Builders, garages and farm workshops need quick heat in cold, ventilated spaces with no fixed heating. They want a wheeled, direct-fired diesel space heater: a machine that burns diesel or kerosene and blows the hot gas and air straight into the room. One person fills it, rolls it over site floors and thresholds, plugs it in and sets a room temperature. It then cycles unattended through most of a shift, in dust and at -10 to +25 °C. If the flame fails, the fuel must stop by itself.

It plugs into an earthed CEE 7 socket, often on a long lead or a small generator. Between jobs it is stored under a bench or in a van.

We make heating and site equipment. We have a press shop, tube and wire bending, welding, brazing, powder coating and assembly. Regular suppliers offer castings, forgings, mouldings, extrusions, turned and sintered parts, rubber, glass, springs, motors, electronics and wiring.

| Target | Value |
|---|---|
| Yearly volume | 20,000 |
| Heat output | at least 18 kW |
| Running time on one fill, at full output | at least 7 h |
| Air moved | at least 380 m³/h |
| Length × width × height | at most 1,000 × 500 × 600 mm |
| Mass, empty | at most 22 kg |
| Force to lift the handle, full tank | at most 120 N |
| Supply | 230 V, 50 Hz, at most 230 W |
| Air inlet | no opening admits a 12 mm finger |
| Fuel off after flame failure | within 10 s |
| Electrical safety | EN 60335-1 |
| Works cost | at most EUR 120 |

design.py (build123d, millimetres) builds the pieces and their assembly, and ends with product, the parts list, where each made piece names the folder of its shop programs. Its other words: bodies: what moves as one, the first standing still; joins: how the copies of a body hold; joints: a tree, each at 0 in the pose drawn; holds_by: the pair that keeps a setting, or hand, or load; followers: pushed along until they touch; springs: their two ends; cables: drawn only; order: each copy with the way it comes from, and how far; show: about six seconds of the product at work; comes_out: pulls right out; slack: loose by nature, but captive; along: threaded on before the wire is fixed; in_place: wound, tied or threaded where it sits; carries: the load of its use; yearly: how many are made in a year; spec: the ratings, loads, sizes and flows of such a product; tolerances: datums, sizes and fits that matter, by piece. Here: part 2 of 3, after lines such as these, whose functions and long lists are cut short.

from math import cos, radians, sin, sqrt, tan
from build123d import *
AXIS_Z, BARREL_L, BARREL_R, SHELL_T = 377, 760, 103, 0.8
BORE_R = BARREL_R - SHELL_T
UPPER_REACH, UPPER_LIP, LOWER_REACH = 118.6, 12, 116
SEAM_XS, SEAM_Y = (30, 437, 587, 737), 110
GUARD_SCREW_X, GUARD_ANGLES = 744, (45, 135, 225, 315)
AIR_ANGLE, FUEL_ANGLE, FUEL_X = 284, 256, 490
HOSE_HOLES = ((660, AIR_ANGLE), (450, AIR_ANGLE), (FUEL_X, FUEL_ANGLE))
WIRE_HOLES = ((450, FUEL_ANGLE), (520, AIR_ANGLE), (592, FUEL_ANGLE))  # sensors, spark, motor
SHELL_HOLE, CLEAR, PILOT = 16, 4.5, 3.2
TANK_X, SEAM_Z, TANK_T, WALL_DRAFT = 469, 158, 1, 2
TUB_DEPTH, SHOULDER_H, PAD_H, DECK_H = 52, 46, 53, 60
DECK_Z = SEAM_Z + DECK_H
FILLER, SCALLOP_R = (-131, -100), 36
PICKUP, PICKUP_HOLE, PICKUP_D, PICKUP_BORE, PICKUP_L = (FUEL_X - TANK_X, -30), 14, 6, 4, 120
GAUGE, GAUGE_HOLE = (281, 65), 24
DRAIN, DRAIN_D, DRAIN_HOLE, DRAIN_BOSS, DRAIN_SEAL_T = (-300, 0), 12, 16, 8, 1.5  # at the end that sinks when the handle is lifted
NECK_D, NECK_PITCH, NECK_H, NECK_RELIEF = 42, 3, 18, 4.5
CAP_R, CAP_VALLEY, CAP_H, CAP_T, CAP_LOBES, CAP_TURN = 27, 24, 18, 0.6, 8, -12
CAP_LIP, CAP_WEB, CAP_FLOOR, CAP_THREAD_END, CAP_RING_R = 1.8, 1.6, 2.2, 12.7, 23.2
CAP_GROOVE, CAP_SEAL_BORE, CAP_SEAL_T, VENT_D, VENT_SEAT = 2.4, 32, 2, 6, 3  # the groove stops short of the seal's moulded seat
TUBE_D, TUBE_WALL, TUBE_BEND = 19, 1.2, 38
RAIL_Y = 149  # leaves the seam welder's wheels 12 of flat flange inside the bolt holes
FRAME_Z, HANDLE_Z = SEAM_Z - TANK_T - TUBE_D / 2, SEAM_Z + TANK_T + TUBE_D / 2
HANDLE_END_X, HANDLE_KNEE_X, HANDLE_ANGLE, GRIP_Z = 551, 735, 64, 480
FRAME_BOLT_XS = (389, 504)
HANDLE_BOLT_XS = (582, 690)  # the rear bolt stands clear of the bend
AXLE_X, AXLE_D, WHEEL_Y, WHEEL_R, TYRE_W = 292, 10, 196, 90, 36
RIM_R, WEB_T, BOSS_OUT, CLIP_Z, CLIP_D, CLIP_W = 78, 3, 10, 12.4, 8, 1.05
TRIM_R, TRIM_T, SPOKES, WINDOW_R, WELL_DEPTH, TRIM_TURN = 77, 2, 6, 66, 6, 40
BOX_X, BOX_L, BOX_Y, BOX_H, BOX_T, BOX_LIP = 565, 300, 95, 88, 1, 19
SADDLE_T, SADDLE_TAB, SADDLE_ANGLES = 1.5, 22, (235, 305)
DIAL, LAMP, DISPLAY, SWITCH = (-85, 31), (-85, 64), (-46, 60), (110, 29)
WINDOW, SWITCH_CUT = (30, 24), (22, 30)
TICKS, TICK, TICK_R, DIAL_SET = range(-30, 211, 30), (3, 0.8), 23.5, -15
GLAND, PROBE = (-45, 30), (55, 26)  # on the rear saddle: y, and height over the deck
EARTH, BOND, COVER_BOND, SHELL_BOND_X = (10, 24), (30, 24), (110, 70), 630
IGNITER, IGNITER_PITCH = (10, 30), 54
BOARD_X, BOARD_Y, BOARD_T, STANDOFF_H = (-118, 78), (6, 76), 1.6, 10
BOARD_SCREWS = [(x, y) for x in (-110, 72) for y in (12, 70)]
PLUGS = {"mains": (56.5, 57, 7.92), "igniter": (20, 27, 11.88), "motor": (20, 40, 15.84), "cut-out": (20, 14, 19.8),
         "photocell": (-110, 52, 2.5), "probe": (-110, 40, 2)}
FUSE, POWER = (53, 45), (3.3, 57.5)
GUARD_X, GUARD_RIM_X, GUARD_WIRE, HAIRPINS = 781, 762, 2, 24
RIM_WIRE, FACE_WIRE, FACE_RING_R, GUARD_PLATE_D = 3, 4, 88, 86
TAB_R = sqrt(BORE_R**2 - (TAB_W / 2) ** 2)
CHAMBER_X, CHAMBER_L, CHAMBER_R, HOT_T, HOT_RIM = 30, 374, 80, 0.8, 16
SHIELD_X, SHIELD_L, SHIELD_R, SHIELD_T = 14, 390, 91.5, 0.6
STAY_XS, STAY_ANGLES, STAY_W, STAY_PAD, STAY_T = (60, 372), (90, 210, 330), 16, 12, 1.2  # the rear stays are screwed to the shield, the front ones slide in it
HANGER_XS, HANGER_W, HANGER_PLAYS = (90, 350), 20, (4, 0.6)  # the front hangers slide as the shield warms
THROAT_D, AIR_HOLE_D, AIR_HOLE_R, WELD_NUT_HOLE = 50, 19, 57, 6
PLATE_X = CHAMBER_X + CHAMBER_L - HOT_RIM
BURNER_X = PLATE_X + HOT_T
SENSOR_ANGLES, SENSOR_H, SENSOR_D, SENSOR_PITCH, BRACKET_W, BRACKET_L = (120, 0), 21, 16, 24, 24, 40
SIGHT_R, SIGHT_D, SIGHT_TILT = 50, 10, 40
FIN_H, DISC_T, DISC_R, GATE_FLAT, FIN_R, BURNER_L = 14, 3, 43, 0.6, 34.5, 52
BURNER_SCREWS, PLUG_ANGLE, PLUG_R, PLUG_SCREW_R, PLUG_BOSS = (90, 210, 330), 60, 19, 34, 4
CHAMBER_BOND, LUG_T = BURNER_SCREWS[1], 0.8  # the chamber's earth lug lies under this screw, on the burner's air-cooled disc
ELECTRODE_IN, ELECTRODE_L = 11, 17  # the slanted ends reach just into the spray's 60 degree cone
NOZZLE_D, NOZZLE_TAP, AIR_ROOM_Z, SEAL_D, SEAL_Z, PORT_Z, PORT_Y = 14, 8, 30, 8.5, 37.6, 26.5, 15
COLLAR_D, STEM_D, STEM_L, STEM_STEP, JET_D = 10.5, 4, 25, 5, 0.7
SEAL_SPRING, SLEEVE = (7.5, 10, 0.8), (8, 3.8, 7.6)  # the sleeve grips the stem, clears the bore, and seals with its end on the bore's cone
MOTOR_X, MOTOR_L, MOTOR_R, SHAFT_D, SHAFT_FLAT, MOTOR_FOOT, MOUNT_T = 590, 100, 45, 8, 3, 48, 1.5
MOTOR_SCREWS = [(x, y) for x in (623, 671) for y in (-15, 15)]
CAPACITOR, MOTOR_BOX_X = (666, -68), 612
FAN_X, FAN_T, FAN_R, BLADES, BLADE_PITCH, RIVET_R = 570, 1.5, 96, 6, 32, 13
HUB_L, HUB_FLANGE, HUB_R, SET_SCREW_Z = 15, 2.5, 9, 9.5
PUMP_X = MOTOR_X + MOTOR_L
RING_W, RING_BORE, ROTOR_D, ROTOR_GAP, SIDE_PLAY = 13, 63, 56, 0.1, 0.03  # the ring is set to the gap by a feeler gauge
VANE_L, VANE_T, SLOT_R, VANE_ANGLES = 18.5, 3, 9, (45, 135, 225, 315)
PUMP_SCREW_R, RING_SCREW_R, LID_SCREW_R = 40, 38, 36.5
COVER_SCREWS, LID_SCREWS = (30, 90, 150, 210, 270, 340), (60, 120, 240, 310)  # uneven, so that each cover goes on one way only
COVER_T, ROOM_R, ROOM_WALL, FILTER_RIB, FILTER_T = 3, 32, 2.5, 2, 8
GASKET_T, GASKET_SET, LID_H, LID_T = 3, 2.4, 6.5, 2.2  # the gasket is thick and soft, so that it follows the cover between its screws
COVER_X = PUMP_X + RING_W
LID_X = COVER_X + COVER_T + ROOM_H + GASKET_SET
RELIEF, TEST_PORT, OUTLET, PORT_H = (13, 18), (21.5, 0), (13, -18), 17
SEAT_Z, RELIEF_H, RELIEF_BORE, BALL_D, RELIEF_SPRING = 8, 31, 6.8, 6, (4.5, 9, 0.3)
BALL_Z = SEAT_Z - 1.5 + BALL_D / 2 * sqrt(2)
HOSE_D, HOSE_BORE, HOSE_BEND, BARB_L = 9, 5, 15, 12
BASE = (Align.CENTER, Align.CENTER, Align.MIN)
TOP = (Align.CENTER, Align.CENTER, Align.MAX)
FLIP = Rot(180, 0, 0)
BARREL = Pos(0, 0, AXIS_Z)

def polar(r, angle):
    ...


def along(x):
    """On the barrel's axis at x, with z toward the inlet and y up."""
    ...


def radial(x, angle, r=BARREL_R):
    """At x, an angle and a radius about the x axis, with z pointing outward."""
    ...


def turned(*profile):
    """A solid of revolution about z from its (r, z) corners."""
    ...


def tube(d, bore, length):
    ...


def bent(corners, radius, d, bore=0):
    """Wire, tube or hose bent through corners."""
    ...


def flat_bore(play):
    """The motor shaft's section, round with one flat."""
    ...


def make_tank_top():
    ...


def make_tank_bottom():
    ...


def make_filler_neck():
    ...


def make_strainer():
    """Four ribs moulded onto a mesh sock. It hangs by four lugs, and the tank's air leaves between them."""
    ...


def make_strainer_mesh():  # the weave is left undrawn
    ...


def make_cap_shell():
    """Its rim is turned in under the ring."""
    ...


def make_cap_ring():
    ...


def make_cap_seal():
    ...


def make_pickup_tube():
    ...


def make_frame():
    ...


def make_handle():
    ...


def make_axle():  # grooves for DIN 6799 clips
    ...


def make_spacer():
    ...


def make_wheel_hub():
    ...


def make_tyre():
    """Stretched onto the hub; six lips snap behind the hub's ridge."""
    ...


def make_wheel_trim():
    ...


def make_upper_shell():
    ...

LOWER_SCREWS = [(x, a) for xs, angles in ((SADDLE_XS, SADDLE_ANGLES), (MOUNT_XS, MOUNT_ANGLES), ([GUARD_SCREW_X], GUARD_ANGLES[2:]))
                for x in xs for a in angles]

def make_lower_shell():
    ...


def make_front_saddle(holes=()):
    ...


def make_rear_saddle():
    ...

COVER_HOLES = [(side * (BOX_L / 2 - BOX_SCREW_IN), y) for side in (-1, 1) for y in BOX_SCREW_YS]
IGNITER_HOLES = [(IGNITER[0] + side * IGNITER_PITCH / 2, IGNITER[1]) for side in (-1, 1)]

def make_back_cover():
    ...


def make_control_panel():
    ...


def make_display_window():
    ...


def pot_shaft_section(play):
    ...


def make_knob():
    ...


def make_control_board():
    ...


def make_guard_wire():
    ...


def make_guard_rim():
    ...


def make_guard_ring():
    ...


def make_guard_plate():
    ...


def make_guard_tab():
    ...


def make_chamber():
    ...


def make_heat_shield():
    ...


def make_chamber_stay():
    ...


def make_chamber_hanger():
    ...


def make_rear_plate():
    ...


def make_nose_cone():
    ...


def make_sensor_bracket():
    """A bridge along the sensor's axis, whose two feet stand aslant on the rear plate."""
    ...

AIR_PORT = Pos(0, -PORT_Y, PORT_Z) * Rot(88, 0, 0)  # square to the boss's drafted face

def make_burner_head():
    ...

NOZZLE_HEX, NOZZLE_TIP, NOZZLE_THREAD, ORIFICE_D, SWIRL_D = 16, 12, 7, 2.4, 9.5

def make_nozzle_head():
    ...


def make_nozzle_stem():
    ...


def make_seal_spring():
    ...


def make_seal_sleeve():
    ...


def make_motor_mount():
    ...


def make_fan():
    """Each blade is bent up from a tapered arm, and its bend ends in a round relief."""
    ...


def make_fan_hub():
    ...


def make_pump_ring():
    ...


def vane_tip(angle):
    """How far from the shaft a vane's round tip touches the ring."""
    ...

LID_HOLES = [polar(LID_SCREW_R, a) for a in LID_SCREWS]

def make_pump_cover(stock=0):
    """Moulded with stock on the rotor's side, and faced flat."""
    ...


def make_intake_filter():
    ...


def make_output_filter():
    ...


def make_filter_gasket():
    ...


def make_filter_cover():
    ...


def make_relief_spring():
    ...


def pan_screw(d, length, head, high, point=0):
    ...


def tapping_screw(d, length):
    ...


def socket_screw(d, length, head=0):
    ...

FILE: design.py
def nut(d, flats, high, collar=0):
    with BuildPart() as piece:
        with BuildSketch():
            RegularPolygon(flats / 2, 6, major_radius=False)
        extrude(amount=high)
        Cylinder(flats / 2 - 0.3, high + collar, align=BASE)
        Hole(d / 2)
    return piece.part


def make_weld_nut():
    with BuildPart() as piece:  # DIN 929 M4, with its centring collar
        add(nut(4, 9, 2.85))
        add(tube(WELD_NUT_HOLE - 0.1, 4, 3.5))
    return piece.part

def make_e_clip():
    with BuildPart() as clip:
        add(tube(16, 8, 1))
        Box(9, 6.6, 3, align=(Align.MIN, Align.CENTER, Align.CENTER), mode=Mode.SUBTRACT)
    return clip.part


def make_clip_nut():
    t, back = SHELL_T, LOWER_REACH - SEAM_Y
    with BuildPart() as clip:
        with BuildSketch(Plane.YZ):
            with BuildLine():
                FilletPolyline((-4.5, 0), (back + t, 0), (back + t, -2 * t), (-4.5, -2 * t), radius=0.75)
            trace(line_width=t)
        extrude(amount=6, both=True)
        with Locations((0, 0, -2 * t)):
            Cylinder(3, 4.4, align=TOP)
        Hole(2)
    return clip.part


def grommet(hole, bore, sheet):
    r = hole / 2
    return turned((bore / 2, 2.5), (r + 1.5, 2.5), (r + 2.5, 0), (r, 0), (r, -sheet), (r + 1.2, -sheet), (r - 0.5, -sheet - 3), (bore / 2, -sheet - 3))


def barb(z):
    """The profile of a hose tail for 5 mm hose, from z upward."""
    return [(2.7, z), (2.7, z + 8), (3.1, z + 8), (2.5, z + BARB_L), (1.5, z + BARB_L)]


def make_hose_nipple():
    with BuildPart() as nipple:
        add(turned((1.5, -6), (3, -6), (3, 0), *barb(4)))
        add(nut(3, 8, 4))
    return nipple.part


def make_hose_elbow():
    with BuildPart() as elbow:
        Box(9, 9, 12, align=BASE)
        Cylinder(3, 12, align=TOP)
        with Locations(Pos(0, 0, 7) * Rot(90, 0, 0)):
            add(turned((1.5, 0), (2.7, 0), *barb(4.5)))
            Cylinder(1.5, 6, align=BASE, mode=Mode.SUBTRACT)
        with Locations((0, 0, 8.5)):
            Cylinder(1.5, 21, align=TOP, mode=Mode.SUBTRACT)
    return elbow.part


def make_pickup_filter():
    with BuildPart() as strainer:
        add(turned((0, -8), (5, -8), (5, 8), (2.955, 8), (2.955, 0), (2, 0), (4, -2), (4, -7), (0, -7)))
        with Locations((0, 0, -5)), PolarLocations(4.5, 6):
            Box(2, 3, 4, mode=Mode.SUBTRACT)
    return strainer.part


def make_vent_valve():
    """It breathes both ways, and its ball shuts when fuel reaches it."""
    seat = VENT_D / 2 + 0.04
    return turned((0.75, -9), (4.5, -9), (4.5, 0), (seat, 0), (seat, VENT_SEAT - 0.6), (seat - 0.2, VENT_SEAT - 0.3), (0.75, VENT_SEAT - 0.3))


def make_drain_boss():
    r, collar = DRAIN_D / 2, DRAIN_HOLE / 2 - 0.1
    return turned((r, -TANK_T), (collar, -TANK_T), (collar, 0), (10, 0), (10, DRAIN_BOSS), (r, DRAIN_BOSS))


def make_drain_plug():
    with BuildPart() as plug:  # DIN 910
        with BuildSketch():
            RegularPolygon(6.5, 6, major_radius=False)
        extrude(amount=9)
        add(turned((0, -12), (DRAIN_D / 2 - 1, -12), (DRAIN_D / 2, -11), (DRAIN_D / 2, 0), (8.5, 0), (8.5, 3), (0, 3)))
    return plug.part


def make_fuel_gauge():
    return turned((0, -100), (9, -100), (9, 0), (17, 0), (17, 8), (15, 10), (0, 11))


def make_motor():
    with BuildPart() as motor:
        Cylinder(MOTOR_R, MOTOR_L, align=BASE)
        chamfer(motor.faces().sort_by(Axis.Z)[0].edges(), 5)
        with Locations((0, -MOTOR_FOOT, sum(x for x, _ in MOTOR_SCREWS) / 4 - MOTOR_X)):
            Box(44, 16, 66, align=(Align.CENTER, Align.MIN, Align.CENTER))
        with Locations((-MOTOR_R, 0, MOTOR_BOX_X - MOTOR_X)):
            Box(16, 26, 24)
        Hole(SHAFT_D / 2 + 0.04)
        with Locations((0, 0, MOTOR_L)), PolarLocations(RING_SCREW_R, 2):
            Hole(2, 10)
        with Locations(*[Pos(y, -MOTOR_FOOT, x - MOTOR_X) * Rot(90, 0, 0) for x, y in MOTOR_SCREWS]):
            Hole(2, 13)
    return motor.part


def make_motor_shaft():
    with BuildPart() as shaft:
        Cylinder(SHAFT_D / 2, MOTOR_L, align=BASE)
        extrude(flat_bore(0), FAN_X - MOTOR_X - 6)
        extrude(flat_bore(0), MOTOR_L + RING_W - 1)
    return shaft.part


def make_rotor():
    with BuildPart() as rotor:
        with BuildSketch(Plane.XY.offset(SIDE_PLAY)):
            Circle(ROTOR_D / 2)
            add(flat_bore(0.02), mode=Mode.SUBTRACT)
            with PolarLocations(SLOT_R, len(VANE_ANGLES), VANE_ANGLES[0]):
                Rectangle(ROTOR_D / 2, VANE_T + 2 * SIDE_PLAY, align=(Align.MIN, Align.CENTER), mode=Mode.SUBTRACT)
        extrude(amount=RING_W - 2 * SIDE_PLAY)
    return rotor.part


def make_vane():
    with BuildPart() as vane:
        Box(VANE_L, RING_W - 2 * SIDE_PLAY, VANE_T, align=(Align.MAX, Align.CENTER, Align.CENTER))
        fillet(vane.edges().filter_by(Axis.Y).group_by(Axis.X)[-1], VANE_T / 2 - 0.01)
    return vane.part


def make_capacitor():
    with BuildPart() as capacitor:
        with Locations((-7, 0)):
            Box(36, 16, 26, align=(Align.MAX, Align.CENTER, Align.MIN))
        with Locations((-1, 0)):
            Box(14, 12, 2, align=BASE)
        Hole(CLEAR / 2)
    return capacitor.part


def make_spark_plug():
    with BuildPart() as plug:
        with Locations((7, 0)):
            Box(26, 19, 6, align=BASE)
        with Locations((PLUG_SCREW_R - PLUG_R, 0)):
            Hole(CLEAR / 2)
        for side in (-1, 1):
            with Locations((0, 5 * side, -10)):
                Cylinder(3.5, 40, align=BASE)
            add(bent([(0, 5 * side, -9), (0, 5 * side, -12), (-ELECTRODE_IN, 2.5 * side, -12 - ELECTRODE_L)], 3, 1.5))
    return plug.part


def sensor(nose, back):
    """A round sensor on a two-hole flange, with two tab terminals."""
    with BuildPart() as body:
        with BuildSketch():
            SlotOverall(SENSOR_PITCH + 7, 9, rotation=90)
            Circle(8.5)
            with GridLocations(0, SENSOR_PITCH, 1, 2):
                Circle(1.7, mode=Mode.SUBTRACT)
        extrude(amount=0.8)
        Cylinder(SENSOR_D / 2 - 0.2, nose, align=TOP)
        Cylinder(7.5, back, align=BASE)
        with GridLocations(8, 0, 2, 1):
            Box(0.8, 4.8, back + 7, align=BASE)
    return body.part


def make_photocell():
    with BuildPart() as holder:
        add(sensor(8, 10))
        with Locations((0, 0, -8)):  # the cell lies at the end of this sight tube
            Cylinder(2.5, 14, align=BASE, mode=Mode.SUBTRACT)
    return holder.part


def make_igniter():
    with BuildPart() as module:
        Box(IGNITER_PITCH + 16, 36, 30, align=TOP)
        with GridLocations(IGNITER_PITCH, 0, 2, 1):
            Hole(PILOT / 2, 11)
    return module.part


SWITCH_TABS = [(x, y) for y in (-6, 6) for x in (-5, 5)]


def make_switch_body():
    with BuildPart() as body:
        Box(SWITCH_CUT[0] - 0.1, SWITCH_CUT[1] - 0.1, 18, align=TOP)
        Box(26, 32, 2.5, align=BASE)
        chamfer(body.faces().sort_by(Axis.Z)[-1].edges(), 1)
        with Locations((0, SWITCH_CUT[1] / 2 - 0.05, -BOX_T), (0, 0.05 - SWITCH_CUT[1] / 2, -BOX_T)):
            Box(8, 1.5, 3, align=TOP)
        with Locations(*SWITCH_TABS):
            Box(6.3, 0.8, 27, align=TOP)
        Box(19.2, 25, 16, mode=Mode.SUBTRACT)
        with Locations(Rot(0, 90, 0)):
            Cylinder(1.05, 21, mode=Mode.SUBTRACT)
    return body.part


def make_switch_rocker():
    with BuildPart() as rocker:
        with BuildSketch(Plane.YZ):
            Polygon((-11, -3), (11, -3), (11, 5.5), (0, 4), (-11, 5.5), align=None)
        extrude(amount=9.5, both=True)
        with Locations(Rot(0, 90, 0)):
            Cylinder(1, 20.8)
    return rocker.part


def make_pot_body():
    with BuildPart() as body:
        Box(12, 10, 7, align=BASE)
        with Locations((0, 0, 7)):
            Hole(3.04, 6)
    return body.part


def make_pot_shaft():
    with BuildPart() as shaft:
        with Locations((0, 0, 1)):
            Cylinder(3, 10, align=BASE)
        extrude(Plane.XY.offset(11) * pot_shaft_section(0), 14)
    return shaft.part


def make_lamp():
    with BuildPart() as lamp:
        Cylinder(2.5, 8.6, align=BASE)
        fillet(lamp.edges().sort_by(Axis.Z)[-1], 2.4)
        Cylinder(2.9, 1, align=BASE)
        Box(3, 0.5, 4, align=TOP)
    return lamp.part


def make_display():
    with BuildPart() as display:
        Box(25, 19, 8, align=BASE)
        with BuildSketch(Plane.XY.offset(8)):
            with GridLocations(12.7, 0, 2, 1):
                with GridLocations(0, 6.6, 1, 3):
                    SlotOverall(5, 1.3)
                with GridLocations(6.6, 6.6, 2, 2):
                    SlotOverall(5, 1.3, rotation=90)
                with Locations((5, -7)):
                    Circle(0.7)
        extrude(amount=-0.5, mode=Mode.SUBTRACT)
    return display.part


def make_gland():
    with BuildPart() as gland:
        add(turned((4, -8), (8, -8), (8, 0), (7.6, 5.5), (10.6, 5.5), (10.6, 19), (7.6, 25), (4, 25)))
        add(nut(8, 19, 3.5))
    return gland.part


def make_earth_lug():
    with BuildPart() as tag:
        add(tube(8, 4.3, LUG_T))
        with Locations((0, 3)):
            Box(4, 12, LUG_T, align=(Align.CENTER, Align.MIN, Align.MIN))
    return tag.part


def make_mains_plug():
    with BuildPart() as plug:  # CEE 7/7
        add(turned((0, 0), (18.3, 0), (18.3, 17), (19.5, 17), (19.5, 20), (14, 24), (11, 38), (6.5, 42), (5, 60), (0, 60)))
        with Locations((0, 0, 46), (0, 0, 51), (0, 0, 56)):
            add(tube(16, 9.5, 1.5), mode=Mode.SUBTRACT)
        with GridLocations(19, 0, 2, 1):
            add(turned((0, -19), (1.4, -18.6), (2.4, -17), (2.4, 0), (0, 0)))
    return plug.part


# ---------------------------------------------------------------- places, hoses and wires

TANK = Pos(TANK_X, 0, SEAM_Z)
NECK = TANK * Pos(*FILLER, PAD_H)
CAP = NECK * Pos(0, 0, NECK_H + 0.85 * CAP_SEAL_T + CAP_FLOOR) * Rot(0, 0, CAP_TURN)
BASKET = NECK * Pos(0, 0, NECK_H - 2)
SUMP = TANK * FLIP * Pos(*DRAIN, TUB_DEPTH)
PIPE = TANK * Pos(*PICKUP, DECK_H + 20 - PICKUP_L)
WHEELS = [Pos(AXLE_X, side * WHEEL_Y, WHEEL_R) * Rot(-90 * side, 0, 0) for side in (-1, 1)]
PANEL = Pos(BOX_X, -BOX_Y, DECK_Z) * Rot(90, 0, 0)
BACK = Pos(BOX_X, BOX_Y, DECK_Z) * Rot(0, 0, 180) * Rot(90, 0, 0)
BEHIND = PANEL * Pos(0, 0, -BOX_T - STANDOFF_H)
REAR = Location(Plane.YZ.offset(BOX_X + BOX_L / 2)) * Pos(0, DECK_Z)
BURNER = along(BURNER_X)
NOZZLE = BURNER * Pos(0, 0, FIN_H)
SPARK = BURNER * Rot(0, 0, PLUG_ANGLE) * Pos(PLUG_R, 0, FIN_H + DISC_T)
SENSORS = [BURNER * Rot(0, 0, a) * Pos(SIGHT_R, 0) * Rot(0, SIGHT_TILT, 0) * Pos(0, 0, SENSOR_H) for a in SENSOR_ANGLES]
NIPPLES = [BURNER * AIR_PORT, BURNER * Pos(0, 0, BURNER_L)]
LID = along(LID_X)
ELBOW = LID * Pos(*OUTLET, PORT_H)
BALL = LID * Pos(*RELIEF, BALL_Z)
BALL_TOP = sqrt((BALL_D / 2) ** 2 - (RELIEF_SPRING[0] / 2 - RELIEF_SPRING[2]) ** 2)
EARTHS = [*[REAR * Pos(*p, -SADDLE_T) * Rot(0, 180, 0) for p in (EARTH, BOND)], PANEL * Pos(*COVER_BOND, -BOX_T) * FLIP,
          BACK * Pos(-COVER_BOND[0], COVER_BOND[1], -BOX_T) * FLIP, BARREL * radial(SHELL_BOND_X, 270, BARREL_R - 0.04)]
LUGS = [*[p * Pos(0, 0, 1) for p in EARTHS], BURNER * Rot(0, 0, CHAMBER_BOND) * Pos(FIN_R, 0, FIN_H + DISC_T)]

PLUG = Pos(727, -195, 172) * Rot(-20, 12, 0)


def at(place, x=0, y=0, z=0):
    return tuple((place * Pos(x, y, z)).position)


def through(hole, *radii):
    """Points on the line through a grommet of the lower shell."""
    return [at(BARREL * radial(*hole, r)) for r in radii]


AIR_HOSE = [at(ELBOW, 0, -4.5, 7), at(ELBOW, 0, -55, 7), *through(HOSE_HOLES[0], 75, 140), *through(HOSE_HOLES[1], 140, 68),
            at(NIPPLES[0], z=46), at(NIPPLES[0], z=4)]
FUEL_HOSE = [at(PIPE, z=PICKUP_L - BARB_L), *through(HOSE_HOLES[2], -PICKUP[1] / sin(radians(270 - FUEL_ANGLE)), 0), at(NIPPLES[1], z=4)]
HOSE_CLIPS = [Location(Plane(Vector(a) + (Vector(b) - Vector(a)).normalized() * 2, z_dir=Vector(b) - Vector(a)))
              for hose in (AIR_HOSE, FUEL_HOSE) for a, b in (hose[:2], hose[:-3:-1])]


def cable(d, finish, *points, last="frame"):
    ahead, behind = points[1:] + points[-1:], points[:1] + points[:-1]
    ways = [((Vector(p) - Vector(b)).normalized() if p != b else Vector()) + ((Vector(a) - Vector(p)).normalized() if p != a else Vector())
            for b, p, a in zip(behind, points, ahead)]
    return {"d": d, "finish": finish, "through": [[last if p == points[-1] else "frame", p, tuple(w.normalized())] for p, w in zip(points, ways)]}


def from_board(name, pin):
    """The start of a wire on pin 0 or 1 of one of the board's plugs."""
    x, y, pitch = PLUGS[name]
    x += pin * pitch
    return at(BEHIND, x, y, -6), at(BEHIND, x, y, -16), at(BEHIND, x, min(y, 40), -26)


def up_through(hole, lane):
    """Points that take a wire up through a grommet, in one of four lanes."""
    return [at(BARREL * radial(*hole, r), *polar(2.6, 45 + 90 * lane)) for r in (128, 112, 96, 84)]


def on_switch(tab):
    return [at(PANEL * Pos(SWITCH), *SWITCH_TABS[tab], z) for z in (-38, -26)]


def on_lug(k):
    return [at(LUGS[k], 0, 16, 8), at(LUGS[k], 0, 13, LUG_T)]


CORD_END = at(REAR, *GLAND, -14)
CABLES = [  # the plugs and insulating sleeves at the wires' ends are left undrawn
    cable(8, "black rubber", CORD_END, at(REAR, *GLAND, 28), (772, -58, 240), (790, -105, 228), (785, -154, 216), (757, -171, 203), (726, -169, 212),
          (715, -160, 240), (745, -134, 262), (801, -128, 281), (826, -156, 312), (842, -168, 383), (866, -167, 430), (885, -154, 442), (898, -116, 462), (902, -70, 488),
          (892, 20, 497), (893, 60, 512), (867, 85, 503), (856, 92, 476), (866, 62, 468), (870, 30, 494), (870, -55, 474), (839, -110, 424), (789, -154, 354),
          (753, -174, 285), at(PLUG, z=59), last="plug"),
    *[cable(2.4, colour, CORD_END, at(REAR, *GLAND, -20), *on_switch(pin)) for pin, colour in enumerate(("blue plastic", "brown plastic"))],
    cable(2.4, "green plastic", CORD_END, at(REAR, GLAND[0] + 12, GLAND[1] + 8, -26), *on_lug(0)),
    *[cable(1.8, "green plastic", *on_lug(1)[::-1], via, *on_lug(stud)) for stud, via in ((2, (684, -30, 264)), (3, (688, 60, 264)), (4, (670, -5, 260)))],
    cable(1.8, "green plastic", *on_lug(4)[::-1], (612, -28, 252), *up_through(WIRE_HOLES[2], 2), (594, -58, 335), at(BARREL, MOTOR_BOX_X + 3, -50, -13)),
    cable(1.8, "green silicone", *on_lug(4)[::-1], (600, -8, 250), (500, -8, 254), (462, -22, 246), *through(WIRE_HOLES[0], 128, 112, 96, 84), *on_lug(5)),
    *[cable(1.8, colour, *from_board("mains", pin), (650, -42, 258), *on_switch(2 + pin)) for pin, colour in enumerate(("blue plastic", "brown plastic"))],
    *[cable(1.8, colour, *from_board("motor", pin), *up_through(WIRE_HOLES[2], pin), (594, -52 - 3 * pin, 335), at(BARREL, MOTOR_BOX_X - 5 + 4 * pin, -50, -13))
      for pin, colour in enumerate(("brown plastic", "blue plastic"))],
    *[cable(1.8, "red plastic", (MOTOR_BOX_X + 12, -50, AXIS_Z + 6 * pin), (634, -64 - 6 * pin, AXIS_Z - 2), (640, CAPACITOR[1] + 4 - 8 * pin, AXIS_Z - MOTOR_FOOT + 26)) for pin in (0, 1)],
    *[cable(1.8, colour, *from_board("igniter", pin), (588, -30, 236), (586, 10, 229), (582, 46, 229), at(BACK, IGNITER[0] - 15 - 6 * pin, IGNITER[1] - 8, -30 - BOX_T))
      for pin, colour in enumerate(("brown plastic", "blue plastic"))],
    *[cable(4, "black rubber", at(BACK, IGNITER[0] + 22, IGNITER[1] + 8 + 6 * pin, -30 - BOX_T), *up_through(WIRE_HOLES[1], 2 * pin), (495, 26, 370),
            at(SPARK, 0, 10 * pin - 5, 50), at(SPARK, 0, 10 * pin - 5, 30)) for pin in (0, 1)],
    *[cable(1.6, colour, *from_board(name, pin), (470, -50, 250), *up_through(WIRE_HOLES[0], 2 * k + pin), via, *[at(SENSORS[k], 8 * pin - 4, 0, z) for z in (30, 17)])
      for k, (name, colour, via) in enumerate((("cut-out", "white plastic", (452, -45, 385)), ("photocell", "yellow plastic", (455, 20, 350)))) for pin in (0, 1)],
    *[cable(1.2, "black plastic", *from_board("probe", pin), (480, -52, 236), (560, -30, 228), (640, -8, 226), at(REAR, *PROBE, -30), at(REAR, PROBE[0] + 2 * pin - 1, PROBE[1], -10)) for pin in (0, 1)],
]

if __name__ == "__main__":
    sheet_screw, screw_m4, bolt_nut = tapping_screw(4.2, 9.5), pan_screw(4, 12, 8, 3.1), nut(5, 8, 4.7, 1.5)
    hub, tyre, trim, vane, tab = make_wheel_hub(), make_tyre(), make_wheel_trim(), make_vane(), make_guard_tab()
    hairpin, hanger, clip_nut, thin_pad = make_guard_wire(), make_chamber_hanger(), make_clip_nut(), make_output_filter()
    stay, shell_grommet = make_chamber_stay(), grommet(SHELL_HOLE, HOSE_D, SHELL_T + 0.4)
    frame_bolts = [Pos(x, y, SEAM_Z) for x in FRAME_BOLT_XS for y in (-RAIL_Y, RAIL_Y)]
    handle_bolts = [Pos(x, y, SEAM_Z) for x in HANDLE_BOLT_XS for y in (-RAIL_Y, RAIL_Y)]
    seam = [BARREL * Pos(x, 0) * Rot(0, 0, a) * Pos(0, SEAM_Y) for a in (180, 0) for x in SEAM_XS]
    pump, cover, fan_hub = along(PUMP_X), along(COVER_X), along(FAN_X)
    assembly = Compound(children=[
        TANK * make_tank_top(),  # Tank top-1
        TANK * FLIP * make_tank_bottom(),  # Tank bottom-1
        along(BOX_X - BOX_L / 2) * make_front_saddle(),  # Front saddle-1
        along(BOX_X + BOX_L / 2) * Rot(0, 180, 0) * make_rear_saddle(),  # Rear saddle-1
        NECK * make_filler_neck(),  # Filler neck-1
        SUMP * make_drain_boss(),  # Drain boss-1
        SUMP * Pos(0, 0, DRAIN_BOSS) * tube(16, DRAIN_D + 0.2, DRAIN_SEAL_T),  # Drain seal-1
        SUMP * Pos(0, 0, DRAIN_BOSS + DRAIN_SEAL_T) * make_drain_plug(),  # Drain plug-1
        BASKET * make_strainer(),  # Strainer-1
        BASKET * make_strainer_mesh(),  # Strainer mesh-1
        CAP * make_cap_shell(),  # Cap shell-1
        CAP * make_cap_ring(),  # Cap ring-1
        CAP * Pos(0, 0, -CAP_FLOOR) * FLIP * make_cap_seal(),  # Cap seal-1
        CAP * Pos(0, 0, -VENT_SEAT) * make_vent_valve(),  # Vent valve-1
        PIPE * make_pickup_tube(),  # Pickup tube-1
        PIPE * make_pickup_filter(),  # Pickup filter-1
        TANK * Pos(*PICKUP, DECK_H) * grommet(PICKUP_HOLE, 5, TANK_T),  # Small grommet-1
        REAR * Pos(PROBE) * grommet(PICKUP_HOLE, 5, SADDLE_T),  # Probe grommet-1
        TANK * Pos(*GAUGE, DECK_H) * grommet(GAUGE_HOLE, 17, TANK_T),  # Gauge grommet-1
        TANK * Pos(*GAUGE, DECK_H + 2.5) * make_fuel_gauge(),  # Fuel gauge-1
        Pos() * make_frame(),  # Frame-1
        Pos() * make_handle(),  # Handle-1
        *[Pos(HANDLE_END_X, y, HANDLE_Z) * Rot(0, 90, 0) * turned((0, -4), (8, -4), (TUBE_D / 2, -2.5), (TUBE_D / 2, 0), (TUBE_D / 2 - TUBE_WALL, 0), (TUBE_D / 2 - TUBE_WALL, 12), (0, 12)) for y in (-RAIL_Y, RAIL_Y)],  # Tube plug
        *[p * Pos(0, 0, TANK_T) * pan_screw(5, 30, 9.5, 3.7) for p in frame_bolts],  # Frame bolt
        *[p * Pos(0, 0, TANK_T + TUBE_D) * pan_screw(5, 50, 9.5, 3.7) for p in handle_bolts],  # Handle bolt
        *[p * FLIP * Pos(0, 0, TANK_T + TUBE_D) * bolt_nut for p in frame_bolts + handle_bolts],  # Lock nut
        Pos(AXLE_X, 0, WHEEL_R) * Rot(90, 0, 0) * make_axle(),  # Axle-1
        *[w * Pos(0, 0, RAIL_Y + TUBE_D / 2 - WHEEL_Y) * make_spacer() for w in WHEELS],  # Spacer
        *[w * Rot(0, 0, TRIM_TURN) * hub for w in WHEELS],  # Wheel hub
        *[w * tyre for w in WHEELS],  # Tyre
        *[w * Pos(0, 0, TYRE_W / 2) * Rot(0, 0, TRIM_TURN) * trim for w in WHEELS],  # Wheel trim
        *[w * Pos(0, 0, CLIP_Z - 2) * tube(20, 10.5, 2) for w in WHEELS],  # Axle washer
        *[w * Pos(0, 0, CLIP_Z) * make_e_clip() for w in WHEELS],  # Axle clip
        BARREL * make_lower_shell(),  # Lower shell-1
        BARREL * make_upper_shell(),  # Upper shell-1
        *[p * clip_nut for p in seam],  # Clip nut
        *[p * Pos(0, 0, 1.5 * SHELL_T) * screw_m4 for p in seam],  # Seam screw, thread lock
        *[BARREL * radial(x, a, BORE_R - 0.08) * FLIP * sheet_screw for x, a in LOWER_SCREWS[:4]],  # Saddle screw
        *[BARREL * radial(x, a) * sheet_screw for x, a in LOWER_SCREWS[4:8]],  # Mount screw
        *[BARREL * radial(*hole, BARREL_R + 0.05) * shell_grommet for hole in HOSE_HOLES + WIRE_HOLES],  # Shell grommet
        *[along(GUARD_X) * Rot(0, 0, (k + 0.5) * 360 / HAIRPINS) * hairpin for k in range(HAIRPINS)],  # Guard wire
        along(GUARD_RIM_X) * make_guard_rim(),  # Guard rim-1
        along(GUARD_X + (GUARD_WIRE + FACE_WIRE) / 2) * make_guard_ring(),  # Guard ring-1
        along(GUARD_X + GUARD_WIRE / 2) * make_guard_plate(),  # Guard plate-1
        *[BARREL * radial(GUARD_SCREW_X, a, TAB_R) * tab for a in GUARD_ANGLES],  # Guard tab
        *[BARREL * radial(GUARD_SCREW_X, a) * sheet_screw for a in GUARD_ANGLES],  # Guard screw
        along(CHAMBER_X) * make_chamber(),  # Chamber-1
        *[BARREL * Pos(x, 0) * Rot(a, 0, 0) * stay for x in STAY_XS for a in STAY_ANGLES],  # Chamber stay
        along(SHIELD_X) * make_heat_shield(),  # Heat shield-1
        *[BARREL * radial(STAY_XS[1], a, SHIELD_R) * sheet_screw for a in STAY_ANGLES],  # Shield screw
        *[BARREL * Pos(x, 0) * Rot(0, 0, a) * hanger for a in (180, 0) for x in HANGER_XS],  # Chamber hanger
        along(CHAMBER_X + HOT_RIM) * FLIP * make_nose_cone(),  # Nose cone-1
        along(PLATE_X) * make_rear_plate(),  # Rear plate-1
        *[s * Pos(0, 0, -SENSOR_H) * make_sensor_bracket() for s in SENSORS],  # Sensor bracket
        SENSORS[0] * sensor(5, 10),  # Overheat cut-out-1
        SENSORS[1] * make_photocell(),
        *[s * Pos(0, side * SENSOR_PITCH / 2, 0.8) * tapping_screw(2.9, 6.5) for s in SENSORS for side in (-1, 1)],  # Sensor screw
        BURNER * make_burner_head(),  # Burner head-1
        *[BURNER * Pos(*polar(FIN_R, a), FIN_H + DISC_T + LUG_T * (a == CHAMBER_BOND)) * pan_screw(4, 25, 8, 3.1) for a in BURNER_SCREWS],  # Burner screw
        *[along(PLATE_X) * Pos(polar(FIN_R, a)) * Pos(0, 0, -2.85) * make_weld_nut() for a in BURNER_SCREWS],  # Weld nut
        NOZZLE * make_nozzle_head(),  # Nozzle head-1
        NOZZLE * make_nozzle_stem(),  # Nozzle stem-1
        *[NOZZLE * Pos(0, 0, z) * tube(9, 4.3, 0.8) for z in (STEM_STEP, STEM_STEP + 0.8 + SEAL_SPRING[1])],  # Seal washer
        NOZZLE * Pos(0, 0, STEM_STEP + 0.8) * make_seal_spring(),  # Seal spring-1
        NOZZLE * Pos(0, 0, STEM_STEP + 1.6 + SEAL_SPRING[1]) * make_seal_sleeve(),  # Seal sleeve-1
        *[p * make_hose_nipple() for p in NIPPLES],  # Hose nipple
        SPARK * make_spark_plug(),  # Spark plug-1
        SPARK * Pos(PLUG_SCREW_R - PLUG_R, 0, 6) * screw_m4,  # Spark plug screw-1
        BARREL * make_motor_mount(),  # Motor mount-1
        along(MOTOR_X) * make_motor(),  # Motor-1
        along(MOTOR_X) * make_motor_shaft(),  # Motor shaft-1
        *[BARREL * Pos(x, y, -MOTOR_FOOT - MOUNT_T) * FLIP * screw_m4 for x, y in MOTOR_SCREWS],  # Motor screw, thread lock
        BARREL * Pos(*CAPACITOR, -MOTOR_FOOT) * make_capacitor(),  # Capacitor-1
        BARREL * Pos(*CAPACITOR, 2 - MOTOR_FOOT) * sheet_screw,  # Capacitor screw-1
        fan_hub * FLIP * make_fan(),  # Fan-1
        fan_hub * make_fan_hub(),  # Fan hub-1
        *[fan_hub * Pos(*polar(RIVET_R, a), HUB_FLANGE) * turned((0, -5.8), (1.7, -5.3), (2.6, -4), (1.5, -4), (1.5, 0), (2.6, 0), (1.7, 1.3), (0, 1.8)) for a in (60, 180, 300)],  # Fan rivet
        fan_hub * Pos(SHAFT_FLAT + 6, 0, SET_SCREW_Z) * Rot(0, 90, 0) * socket_screw(4, 6),  # Fan set screw, thread lock-1
        pump * make_pump_ring(),  # Pump ring-1
        *[pump * Pos(side * RING_SCREW_R, 0, RING_W - 4.5) * socket_screw(4, 16, 7) for side in (-1, 1)],  # Ring screw, thread lock
        pump * make_rotor(),  # Rotor-1
        *[pump * Rot(0, 0, a) * Pos(vane_tip(a), 0, RING_W / 2) * Rot(90, 0, 0) * vane for a in VANE_ANGLES],  # Vane
        cover * make_pump_cover(),  # Pump cover-1
        *[cover * Pos(*polar(PUMP_SCREW_R, a), COVER_T) * screw_m4 for a in COVER_SCREWS],  # Pump screw, thread lock
        cover * Pos(0, 0, COVER_T + FILTER_RIB) * Rot(0, 0, 180) * make_intake_filter(),  # Intake filter-1
        cover * Pos(0, 0, COVER_T + FILTER_RIB) * thin_pad,  # Output filter-1
        cover * Pos(0, 0, COVER_T + FILTER_RIB + FILTER_T / 2) * thin_pad,  # Lint filter-1
        LID * Pos(0, 0, -(GASKET_T + GASKET_SET) / 2) * make_filter_gasket(),  # Filter gasket-1
        LID * make_filter_cover(),  # Filter cover-1
        *[LID * Pos(*p, LID_H) * tapping_screw(3.5, 16) for p in LID_HOLES],  # Filter screw
        BALL * Sphere(BALL_D / 2),  # Relief ball-1
        BALL * Pos(0, 0, BALL_TOP) * make_relief_spring(),  # Relief spring-1
        BALL * Pos(0, 0, BALL_TOP + RELIEF_SPRING[1] + 10) * socket_screw(8, 10),  # Relief screw, locking patch-1
        LID * Pos(*TEST_PORT, PORT_H) * socket_screw(6, 12),  # Test plug, thread sealant-1

        ELBOW * make_hose_elbow(),  # Hose elbow-1
        Pos() * bent(AIR_HOSE, HOSE_BEND, HOSE_D, HOSE_BORE),  # Air hose-1
        Pos() * bent(FUEL_HOSE, HOSE_BEND, HOSE_D, HOSE_BORE),  # Fuel hose-1
        *[p * tube(HOSE_D + 1.2, HOSE_D - 0.4, 5) for p in HOSE_CLIPS],  # Hose clip
        PANEL * make_control_panel(),  # Control panel-1
        BACK * make_back_cover(),  # Back cover-1
        *[side * Pos(p) * sheet_screw for side in (PANEL, BACK) for p in COVER_HOLES],  # Cover screw
        BACK * Pos(*IGNITER, -BOX_T) * make_igniter(),  # Igniter-1
        *[BACK * Pos(p) * sheet_screw for p in IGNITER_HOLES],  # Igniter screw
        *[BEHIND * Pos(p) * tube(6, 3, STANDOFF_H) for p in BOARD_SCREWS],  # Standoff
        BEHIND * FLIP * make_control_board(),  # Control board-1
        *[BEHIND * Pos(*p, -BOARD_T) * FLIP * pan_screw(3, 6, 5.6, 2.4) for p in BOARD_SCREWS],  # Board screw, thread lock
        BEHIND * Pos(*POWER, -BOARD_T) * Box(34, 20, 15, align=TOP),  # Power module-1
        BEHIND * Pos(DIAL) * make_pot_body(),  # Potentiometer-1
        BEHIND * Pos(DIAL) * Rot(0, 0, DIAL_SET) * make_pot_shaft(),  # Potentiometer shaft-1
        PANEL * Pos(*DIAL, 1) * Rot(0, 0, DIAL_SET) * make_knob(),  # Knob-1
        BEHIND * Pos(*LAMP, 4) * make_lamp(),  # Lamp-1
        BEHIND * Pos(DISPLAY) * make_display(),  # Display-1
        PANEL * Pos(*DISPLAY, -BOX_T) * make_display_window(),  # Display window-1
        PANEL * Pos(SWITCH) * make_switch_body(),  # Switch-1
        PANEL * Pos(SWITCH) * Rot(-10, 0, 0) * make_switch_rocker(),  # Switch rocker-1
        REAR * Pos(GLAND) * make_gland(),  # Gland-1
        REAR * Pos(*GLAND, -SADDLE_T) * FLIP * nut(16, 22, 5),  # Gland nut-1
        *[p * turned((0, 0), (3.5, 0), (3.5, 1), (2, 1), (2, 9.5), (1.5, 10), (0, 10)) for p in EARTHS],  # Earth stud
        *[p * make_earth_lug() for p in LUGS],  # Earth lug
        *[p * Pos(0, 0, 1 + LUG_T) * nut(4, 7, 3.2, 1.8) for p in EARTHS],  # Earth nut
        REAR * Pos(PROBE) * turned((0, -10), (3, -10), (3, 12), (2, 14), (0, 14)),  # Room probe-1
        PLUG * make_mains_plug(),  # Mains plug-1
    ])


def copies(name, count, first=1):
    return [f"{name}-{k}" for k in range(first, first + count)]


def made(name, material, finish, **more):
    return {name: {"folder": name.lower().replace(" ", "_"), "material": material, "finish": finish, **more}}


def bought(name, what, finish=None, material=None, grams=None, **more):
    return {name: {"bought": what, **{k: v for k, v in dict(finish=finish, material=material, grams=grams).items() if v}, **more}}


def thread(male, d, pitch, a, b):
    return {"male": male, "d": d, "pitch": pitch, "from": list(a), "to": list(b)}


def put(names, way=None, travel=40):
    step = {"put": [names] if isinstance(names, str) else names}
    return {**step, "from": list(way), "travel": travel} if way else step


def group(name, steps, way, travel):
    return [{"group": name, "steps": steps}, put("@" + name, way, travel)]


def earthed(stud, way):
    return [put(f"Earth lug-{stud}", way, 12), put(f"Earth nut-{stud}", way, 12)]


def outward(angle, sign=1):
    return (0, *polar(sign, angle))


UP, DOWN, NEAR, FAR, FRONT, AFT = (0, 0, 1), (0, 0, -1), (0, -1, 0), (0, 1, 0), (-1, 0, 0), (1, 0, 0)
BLACK, RED, ZINC, BRIGHT = "black paint", "#e2332e paint", "zinc steel", "stainless steel"
VANE_TRAVEL = [(vane_tip(90) - vane_tip(a), vane_tip(270) - vane_tip(a)) for a in VANE_ANGLES]

product = {
    "name": "Wheeled diesel space heater",
    "yearly": 20000,
    "pieces": {name: piece for entry in [
        made("Tank top", "steel DC01", BLACK), made("Tank bottom", "steel DC01", BLACK),
        made("Front saddle", "steel DC01", BLACK), made("Rear saddle", "steel DC01", BLACK),
        made("Filler neck", "mild steel S235", BLACK, threads=[thread(True, NECK_D, NECK_PITCH, (0, 0, 2 + NECK_RELIEF), (0, 0, NECK_H))]),
        made("Strainer", "PA6", "white plastic"),
        made("Cap shell", "stainless steel 304", "chrome", set=True),
        made("Cap ring", "acetal (POM)", "black plastic", threads=[thread(False, NECK_D, NECK_PITCH, (0, 0, -CAP_FLOOR - NECK_RELIEF), (0, 0, -CAP_THREAD_END))]),
        made("Cap seal", "rubber NBR", "black rubber"), made("Pickup tube", "stainless steel 304", BRIGHT),
        made("Frame", "mild steel S235", BLACK), made("Handle", "mild steel S235", BLACK),
        made("Axle", "free-cutting steel 11SMnPb30", ZINC), made("Spacer", "mild steel S235", ZINC),
        made("Wheel hub", "PP", "black plastic"), made("Tyre", "rubber NR", "black rubber"), made("Wheel trim", "PP", "#a4acb0 plastic"),
        made("Lower shell", "steel DC01", RED), made("Upper shell", "steel DC01", RED),
        made("Guard wire", "mild steel S235", BLACK), made("Guard rim", "mild steel S235", BLACK), made("Guard ring", "mild steel S235", BLACK),
        made("Guard plate", "steel DC01", BLACK), made("Guard tab", "steel DC01", BLACK),
        *[made(name, "stainless steel 304", BRIGHT) for name in ("Chamber", "Chamber stay", "Nose cone", "Rear plate", "Sensor bracket", "Seal spring", "Relief spring")],
        made("Burner head", "aluminium A380", "aluminium", threads=[
            thread(False, NOZZLE_D, 1, (0, 0, FIN_H), (0, 0, FIN_H + NOZZLE_TAP)), thread(False, 6, 1, (0, 0, BURNER_L), (0, 0, BURNER_L - 8))]),
        made("Nozzle head", "brass C360", "brass", threads=[thread(True, NOZZLE_D, 1, (0, 0, 2), (0, 0, NOZZLE_THREAD))]),
        made("Nozzle stem", "brass C360", "brass"), made("Seal sleeve", "rubber FKM", "black rubber"),
        *[made(name, "galvanised steel DX51D", ZINC) for name in ("Heat shield", "Chamber hanger", "Motor mount")], made("Fan", "aluminium 5052-H32", "aluminium"),
        made("Fan hub", "sintered steel", "blackened steel"), made("Pump ring", "sintered steel", "steel"),
        made("Pump cover", "PPS-GF40", "black plastic"), made("Filter cover", "PA6-GF30", "black plastic"),
        made("Intake filter", "foam", "dark grey foam"), made("Output filter", "felt", "white felt"),
        made("Lint filter", "felt", "white felt", folder="output_filter"), made("Filter gasket", "rubber NBR", "black rubber"),
        made("Control panel", "steel DC01", BLACK), made("Back cover", "steel DC01", BLACK),
        made("Control board", "FR4", "green"), made("Knob", "ABS", "white plastic"), made("Display window", "PC V0", "clear"),
        bought("Rotor", "carbon-graphite air pump rotor for oil heaters, 56 x 12.94, ground, with drive insert", "dark grey", "carbon graphite", 50),
        bought("Vane", "carbon-graphite air pump vane 18.5 x 12.94 x 3, ground to 0.01", "dark grey", "carbon graphite", 1.2),
        bought("Pickup filter", "in-tank fuel strainer for 6 mm tube, 0.15 mm mesh", "white plastic", "PA6", 2),
        bought("Strainer mesh", "woven nylon filter sock, 0.4 mm mesh, 45% open", "white plastic", "PA6", 0.6),
        bought("Vent valve", "push-in fuel cap breather with anti-spill ball, 6 mm", "white plastic", "acetal (POM)", 1),
        bought("Drain boss", "round steel weld boss M12x1.5", BLACK, "mild steel S235", 13, threads=[thread(False, DRAIN_D, 1.5, (0, 0, -TANK_T), (0, 0, DRAIN_BOSS))]),
        bought("Drain plug", "screw plug DIN 910 M12x1.5", ZINC, "mild steel S235", 22, threads=[thread(True, DRAIN_D, 1.5, (0, 0, 0), (0, 0, -12))]),
        bought("Drain seal", "sealing ring DIN 7603 A 12 x 16", "aluminium", "aluminium 1050-H14", 0.4),
        bought("Fuel gauge", "spiral float fuel gauge, 18 mm stem", "clear", "PA6", 25),
        bought("Small grommet", "NBR grommet 14 x 5", "black rubber", "rubber NBR", 1),
        bought("Probe grommet", "NBR grommet 14 x 5 for 1.5 mm sheet", "black rubber", "rubber NBR", 1),
        bought("Gauge grommet", "NBR grommet 24 x 17", "black rubber", "rubber NBR", 2),
        bought("Shell grommet", "silicone grommet 16 x 9", "black rubber", "silicone", 1),
        bought("Tube plug", "ribbed end plug for 19 mm tube", "black plastic", "LDPE", 2),
        bought("Frame bolt", "ISO7045 M5x30", "blackened steel"), bought("Handle bolt", "ISO7045 M5x50", "blackened steel"), bought("Lock nut", "ISO7040 M5", "blackened steel"),
        bought("Axle washer", "ISO7089 M10"), bought("Axle clip", "DIN6799 8"), bought("Seal washer", "ISO7089 M4"),
        bought("Clip nut", "U clip nut M4", ZINC, "spring steel", 2, threads=[thread(False, 4, 0.7, (0, 0, -1.2), (0, 0, -6))]),
        *[bought(name, "ISO7045 M4x12") for name in ("Seam screw, thread lock", "Spark plug screw", "Motor screw, thread lock", "Pump screw, thread lock")],
        *[bought(name, "TAPPING 4.2x9.5") for name in ("Saddle screw", "Shield screw", "Mount screw", "Guard screw", "Capacitor screw", "Igniter screw")],
        bought("Cover screw", "TAPPING 4.2x9.5", "blackened steel"), bought("Sensor screw", "TAPPING 2.9x6.5"),
        bought("Weld nut", "stainless weld nut DIN 929 M4", BRIGHT, "stainless steel 304", 1.3, threads=[thread(False, 4, 0.7, (0, 0, 0), (0, 0, 3.5))]),
        bought("Burner screw", "ISO7045 M4x25", BRIGHT), bought("Filter screw", "TAPPING 3.5x16"), bought("Board screw, thread lock", "ISO7045 M3x6"),
        bought("Ring screw, thread lock", "ISO4762 M4x16"), bought("Fan set screw, thread lock", "ISO4026 M4x6"), bought("Fan rivet", "RIVET 3x4"),
        bought("Relief ball", "BALL 6"), bought("Relief screw, locking patch", "ISO4026 M8x10"), bought("Test plug, thread sealant", "ISO4026 M6x12"),
        bought("Overheat cut-out", "bimetal overheat thermostat, thermal cut-out 250 V 10 A, opens at 80 C", "aluminium", "ceramic", 6),
        bought("Photocell", "visible-light silicon phototransistor flame sensor in a sight tube", "black plastic", "bakelite", 6),
        bought("Spark plug", "twin-electrode spark plug, 3.5 mm gap", "white ceramic", "ceramic", 25),
        bought("Hose nipple", "brass hose tail M6 x 5, sealant coated", "brass", "brass C360", 3, threads=[thread(True, 6, 1, (0, 0, 0), (0, 0, -6))]),
        bought("Hose elbow", "brass hose elbow M6 x 5, sealant coated", "brass", "brass C360", 9, threads=[thread(True, 6, 1, (0, 0, 0), (0, 0, -12))]),
        *[bought(name, "NBR fuel hose 5 x 9", "black rubber", "rubber NBR", grams, flexible=True) for name, grams in (("Air hose", 40), ("Fuel hose", 10))],
        bought("Hose clip", "spring band hose clip 9", ZINC, "spring steel", 1),
        bought("Motor", "capacitor-run induction motor 230 V 160 W 2800 rpm, two shaft ends, thermal protector", "aluminium", "steel DC01", 2800,
               threads=[thread(False, 4, 0.7, (side * RING_SCREW_R, 0, MOTOR_L), (side * RING_SCREW_R, 0, MOTOR_L - 10)) for side in (-1, 1)]
               + [thread(False, 4, 0.7, (y, -MOTOR_FOOT, x - MOTOR_X), (y, 13 - MOTOR_FOOT, x - MOTOR_X)) for x, y in MOTOR_SCREWS]),
        bought("Motor shaft", "capacitor-run induction motor 230 V 160 W 2800 rpm, two shaft ends, thermal protector", "steel", "steel C45", 50),
        bought("Capacitor", "motor run capacitor 4 uF 450 V", "black plastic", "PP V0", 25),
        bought("Igniter", "electronic igniter 230 V 25 W, 2 x 7 kV", "black plastic", "PBT-GF30 V0", 150),
        bought("Standoff", "weld standoff M3x10", BLACK, "mild steel S235", 2, threads=[thread(False, 3, 0.5, (0, 0, 0), (0, 0, STANDOFF_H))]),
        bought("Power module", "isolated AC-DC power supply module 230 V to 5 V 3 W", "black plastic", "PBT-GF30 V0", 20),
        bought("Potentiometer", "9 mm potentiometer 10k", "dark grey plastic", "PBT-GF30", 3),
        bought("Potentiometer shaft", "9 mm potentiometer 10k", "black plastic", "PBT-GF30", 1),
        bought("Lamp", "LED 5", "#0c8a3c plastic"), bought("Display", "two-digit LED display 0.56 inch", "#55585a plastic", "PC", 4, inside="white plastic"),
        bought("Switch", "two-pole rocker switch 250 V 16 A", "black plastic", "PA6 V0", 12),
        bought("Switch rocker", "two-pole rocker switch 250 V 16 A", "#d8303a plastic", "PC V0", 3),
        bought("Gland", "GLAND M16", "light grey plastic"),
        bought("Gland nut", "gland lock nut M16x1.5", "light grey plastic", "PA6", 2, threads=[thread(False, 16, 1.5, (0, 0, 0), (0, 0, 5))]),
        bought("Earth stud", "flanged weld stud M4x9", "steel", "mild steel S235", 1.2, threads=[thread(True, 4, 0.7, (0, 0, 1), (0, 0, 10))]),
        bought("Earth lug", "ring terminal M4", "tin", "copper", 0.6), bought("Earth nut", "ISO10511 M4"),
        bought("Room probe", "NTC thermistor probe 10k", "black plastic", "PBT-GF30", 2),
        bought("Mains plug", "moulded earthed mains plug CEE 7/7 with cord 3 x 1 mm2", "#2c2e31 plastic", "PVC", 50),
    ] for name, piece in entry.items()},
    "bodies": {
        "frame": ["Tank top-1"],  # with the strainer, which only hangs in the neck and lifts out once the cap is off
        "shaft": ["Motor shaft-1", "Fan-1", "Fan hub-1", "Fan set screw, thread lock-1", "Rotor-1", *copies("Fan rivet", 3)],
        **{f"vane {k}": [f"Vane-{k}"] for k in (1, 2, 3, 4)},
        **{f"wheel {k}": [f"Wheel hub-{k}", f"Tyre-{k}", f"Wheel trim-{k}"] for k in (1, 2)},
        "cap": ["Cap shell-1", "Cap ring-1", "Cap seal-1", "Vent valve-1"],
        "dial": ["Potentiometer shaft-1", "Knob-1"],
        "rocker": ["Switch rocker-1"],
        "ball": ["Relief ball-1"],
        "adjuster": ["Relief screw, locking patch-1"],
        "plug": ["Mains plug-1"],
    },
    "joins": [
        ["Tank top-1", "Tank bottom-1", "weld"],  # seam weld, inside the bolt holes
        ["Filler neck-1", "Tank top-1", "solder"], ["Drain boss-1", "Tank bottom-1", "solder"],  # torch braze
        ["Cap shell-1", "Cap ring-1", "crimp"], ["Vent valve-1", "Cap ring-1", "press"], ["Strainer-1", "Strainer mesh-1", "overmould"],
        *[[c, "Tank top-1", "weld"] for c in ("Front saddle-1", "Rear saddle-1")],  # from here on spot, projection and stud welds
        *[[c, "Chamber-1", "weld"] for c in ["Nose cone-1", "Rear plate-1"] + copies("Chamber stay", 6)],
        *[[c, "Heat shield-1", "weld"] for c in copies("Chamber hanger", 4)],
        *[[c, "Rear plate-1", "weld"] for c in copies("Sensor bracket", 2) + copies("Weld nut", 3)],
        *[[c, ring, "weld"] for c in copies("Guard wire", HAIRPINS) for ring in ("Guard rim-1", "Guard ring-1", "Guard plate-1")],
        *[[c, "Guard rim-1", "weld"] for c in copies("Guard tab", 4)],
        *[[c, "Control panel-1", "weld"] for c in copies("Standoff", 4)],
        *[[c, sheet, "weld"] for c, sheet in zip(copies("Earth stud", 5), ["Rear saddle-1"] * 2 + ["Control panel-1", "Back cover-1", "Lower shell-1"])],
        *[[c, "Control board-1", "solder"] for c in ("Power module-1", "Potentiometer-1", "Lamp-1", "Display-1")],
        *[[c, "Handle-1", "press"] for c in copies("Tube plug", 2)],  # by their ribs, which are drawn smooth
        *[[c, "Lower shell-1", "snap"] for c in copies("Shell grommet", 6)],
        *[[c, "Lower shell-1", "clamp"] for c in copies("Clip nut", 8)],
        *[[f"{name}-{k}", f"Wheel hub-{k}", "snap"] for name in ("Tyre", "Wheel trim") for k in (1, 2)],
        ["Small grommet-1", "Tank top-1", "snap"], ["Gauge grommet-1", "Tank top-1", "snap"], ["Probe grommet-1", "Rear saddle-1", "snap"],
        ["Pickup tube-1", "Small grommet-1", "press"], ["Pickup filter-1", "Pickup tube-1", "press"],
        ["Fuel gauge-1", "Gauge grommet-1", "press"], ["Room probe-1", "Probe grommet-1", "press"],
        ["Nozzle stem-1", "Nozzle head-1", "press"], ["Knob-1", "Potentiometer shaft-1", "press"],
        ["Display window-1", "Control panel-1", "glue"], ["Switch-1", "Control panel-1", "snap"],
        ["Air hose-1", "Hose elbow-1", "press"], ["Air hose-1", "Hose nipple-1", "press"],
        ["Fuel hose-1", "Pickup tube-1", "press"], ["Fuel hose-1", "Hose nipple-2", "press"],
        *[[c, hose, "clamp"] for c, hose in zip(copies("Hose clip", 4), ["Air hose-1"] * 2 + ["Fuel hose-1"] * 2)],
    ],
    "joints": [
        {"name": "fan", "type": "hinge", "on": "frame", "moves": "shaft", "at": at(along(MOTOR_X)), "axis": AFT},
        *[{"name": f"vane {k + 1}", "type": "slide", "on": "shaft", "moves": f"vane {k + 1}", "at": at(along(PUMP_X), *polar(20, a), RING_W / 2),
           "axis": outward(a), "range": VANE_TRAVEL[k], "holds_by": "load"} for k, a in enumerate(VANE_ANGLES)],  # flung out as the rotor turns
        *[{"name": f"wheel {k + 1}", "type": "hinge", "on": "frame", "moves": f"wheel {k + 1}", "at": at(w), "axis": FAR} for k, w in enumerate(WHEELS)],
        {"name": "cap", "type": "screw", "on": "frame", "moves": "cap", "at": at(CAP), "axis": UP, "pitch": NECK_PITCH, "range": [0, 1440], "comes_out": True},
        {"name": "dial", "type": "hinge", "on": "frame", "moves": "dial", "at": at(PANEL, *DIAL), "axis": NEAR, "range": [-135 - DIAL_SET, 135 - DIAL_SET]},
        {"name": "switch", "type": "hinge", "on": "frame", "moves": "rocker", "at": at(PANEL, *SWITCH), "axis": AFT, "range": [0, 20]},
        {"name": "relief", "type": "slide", "on": "frame", "moves": "ball", "at": at(BALL), "axis": AFT, "range": [0, 1.5], "holds_by": "load"},
        # From 0.43 bar (one turn in) to 0.11 (two turns out), kept by its locking patch; for service it also unscrews right out
        {"name": "pressure", "type": "screw", "on": "frame", "moves": "adjuster", "at": at(BALL), "axis": AFT, "pitch": 1.25, "range": [-360, 720]},
        {"name": "plug", "type": "ball", "on": "frame", "moves": "plug", "at": at(PLUG, z=60), "axis": UP, "slack": True},  # it hangs free on its cord
    ],
    # No spring pushes the vanes: at rest the upper ones drop back, and turning throws all four against the ring
    "followers": [{"joint": f"vane {k}", "between": [f"Vane-{k}", "Pump ring-1"], "toward": 1} for k in (1, 2, 3, 4)],
    "springs": [{"copy": "Relief spring-1", "from": ["ball", at(BALL, z=BALL_TOP)], "to": ["adjuster", at(BALL, z=BALL_TOP + RELIEF_SPRING[1])]}],
    "cables": CABLES,
    "order": [
        put("Tank top-1"), put(["Filler neck-1", "Front saddle-1"], UP, 100),
        *group("rear saddle", [put("Rear saddle-1"), put(copies("Earth stud", 2), FRONT, 12)], UP, 100),
        *group("tank bottom", [put("Tank bottom-1"), put("Drain boss-1", DOWN, 10)], DOWN, 70), put("Drain seal-1", DOWN, 10), put("Drain plug-1", DOWN, 16),
        put("Frame-1", DOWN, 160), put("Handle-1", UP, 100), put(copies("Tube plug", 2), FRONT, 20),
        put(copies("Frame bolt", 4) + copies("Handle bolt", 4), UP, 55), put(copies("Lock nut", 8), DOWN, 20),
        put("Axle-1", NEAR, 400),
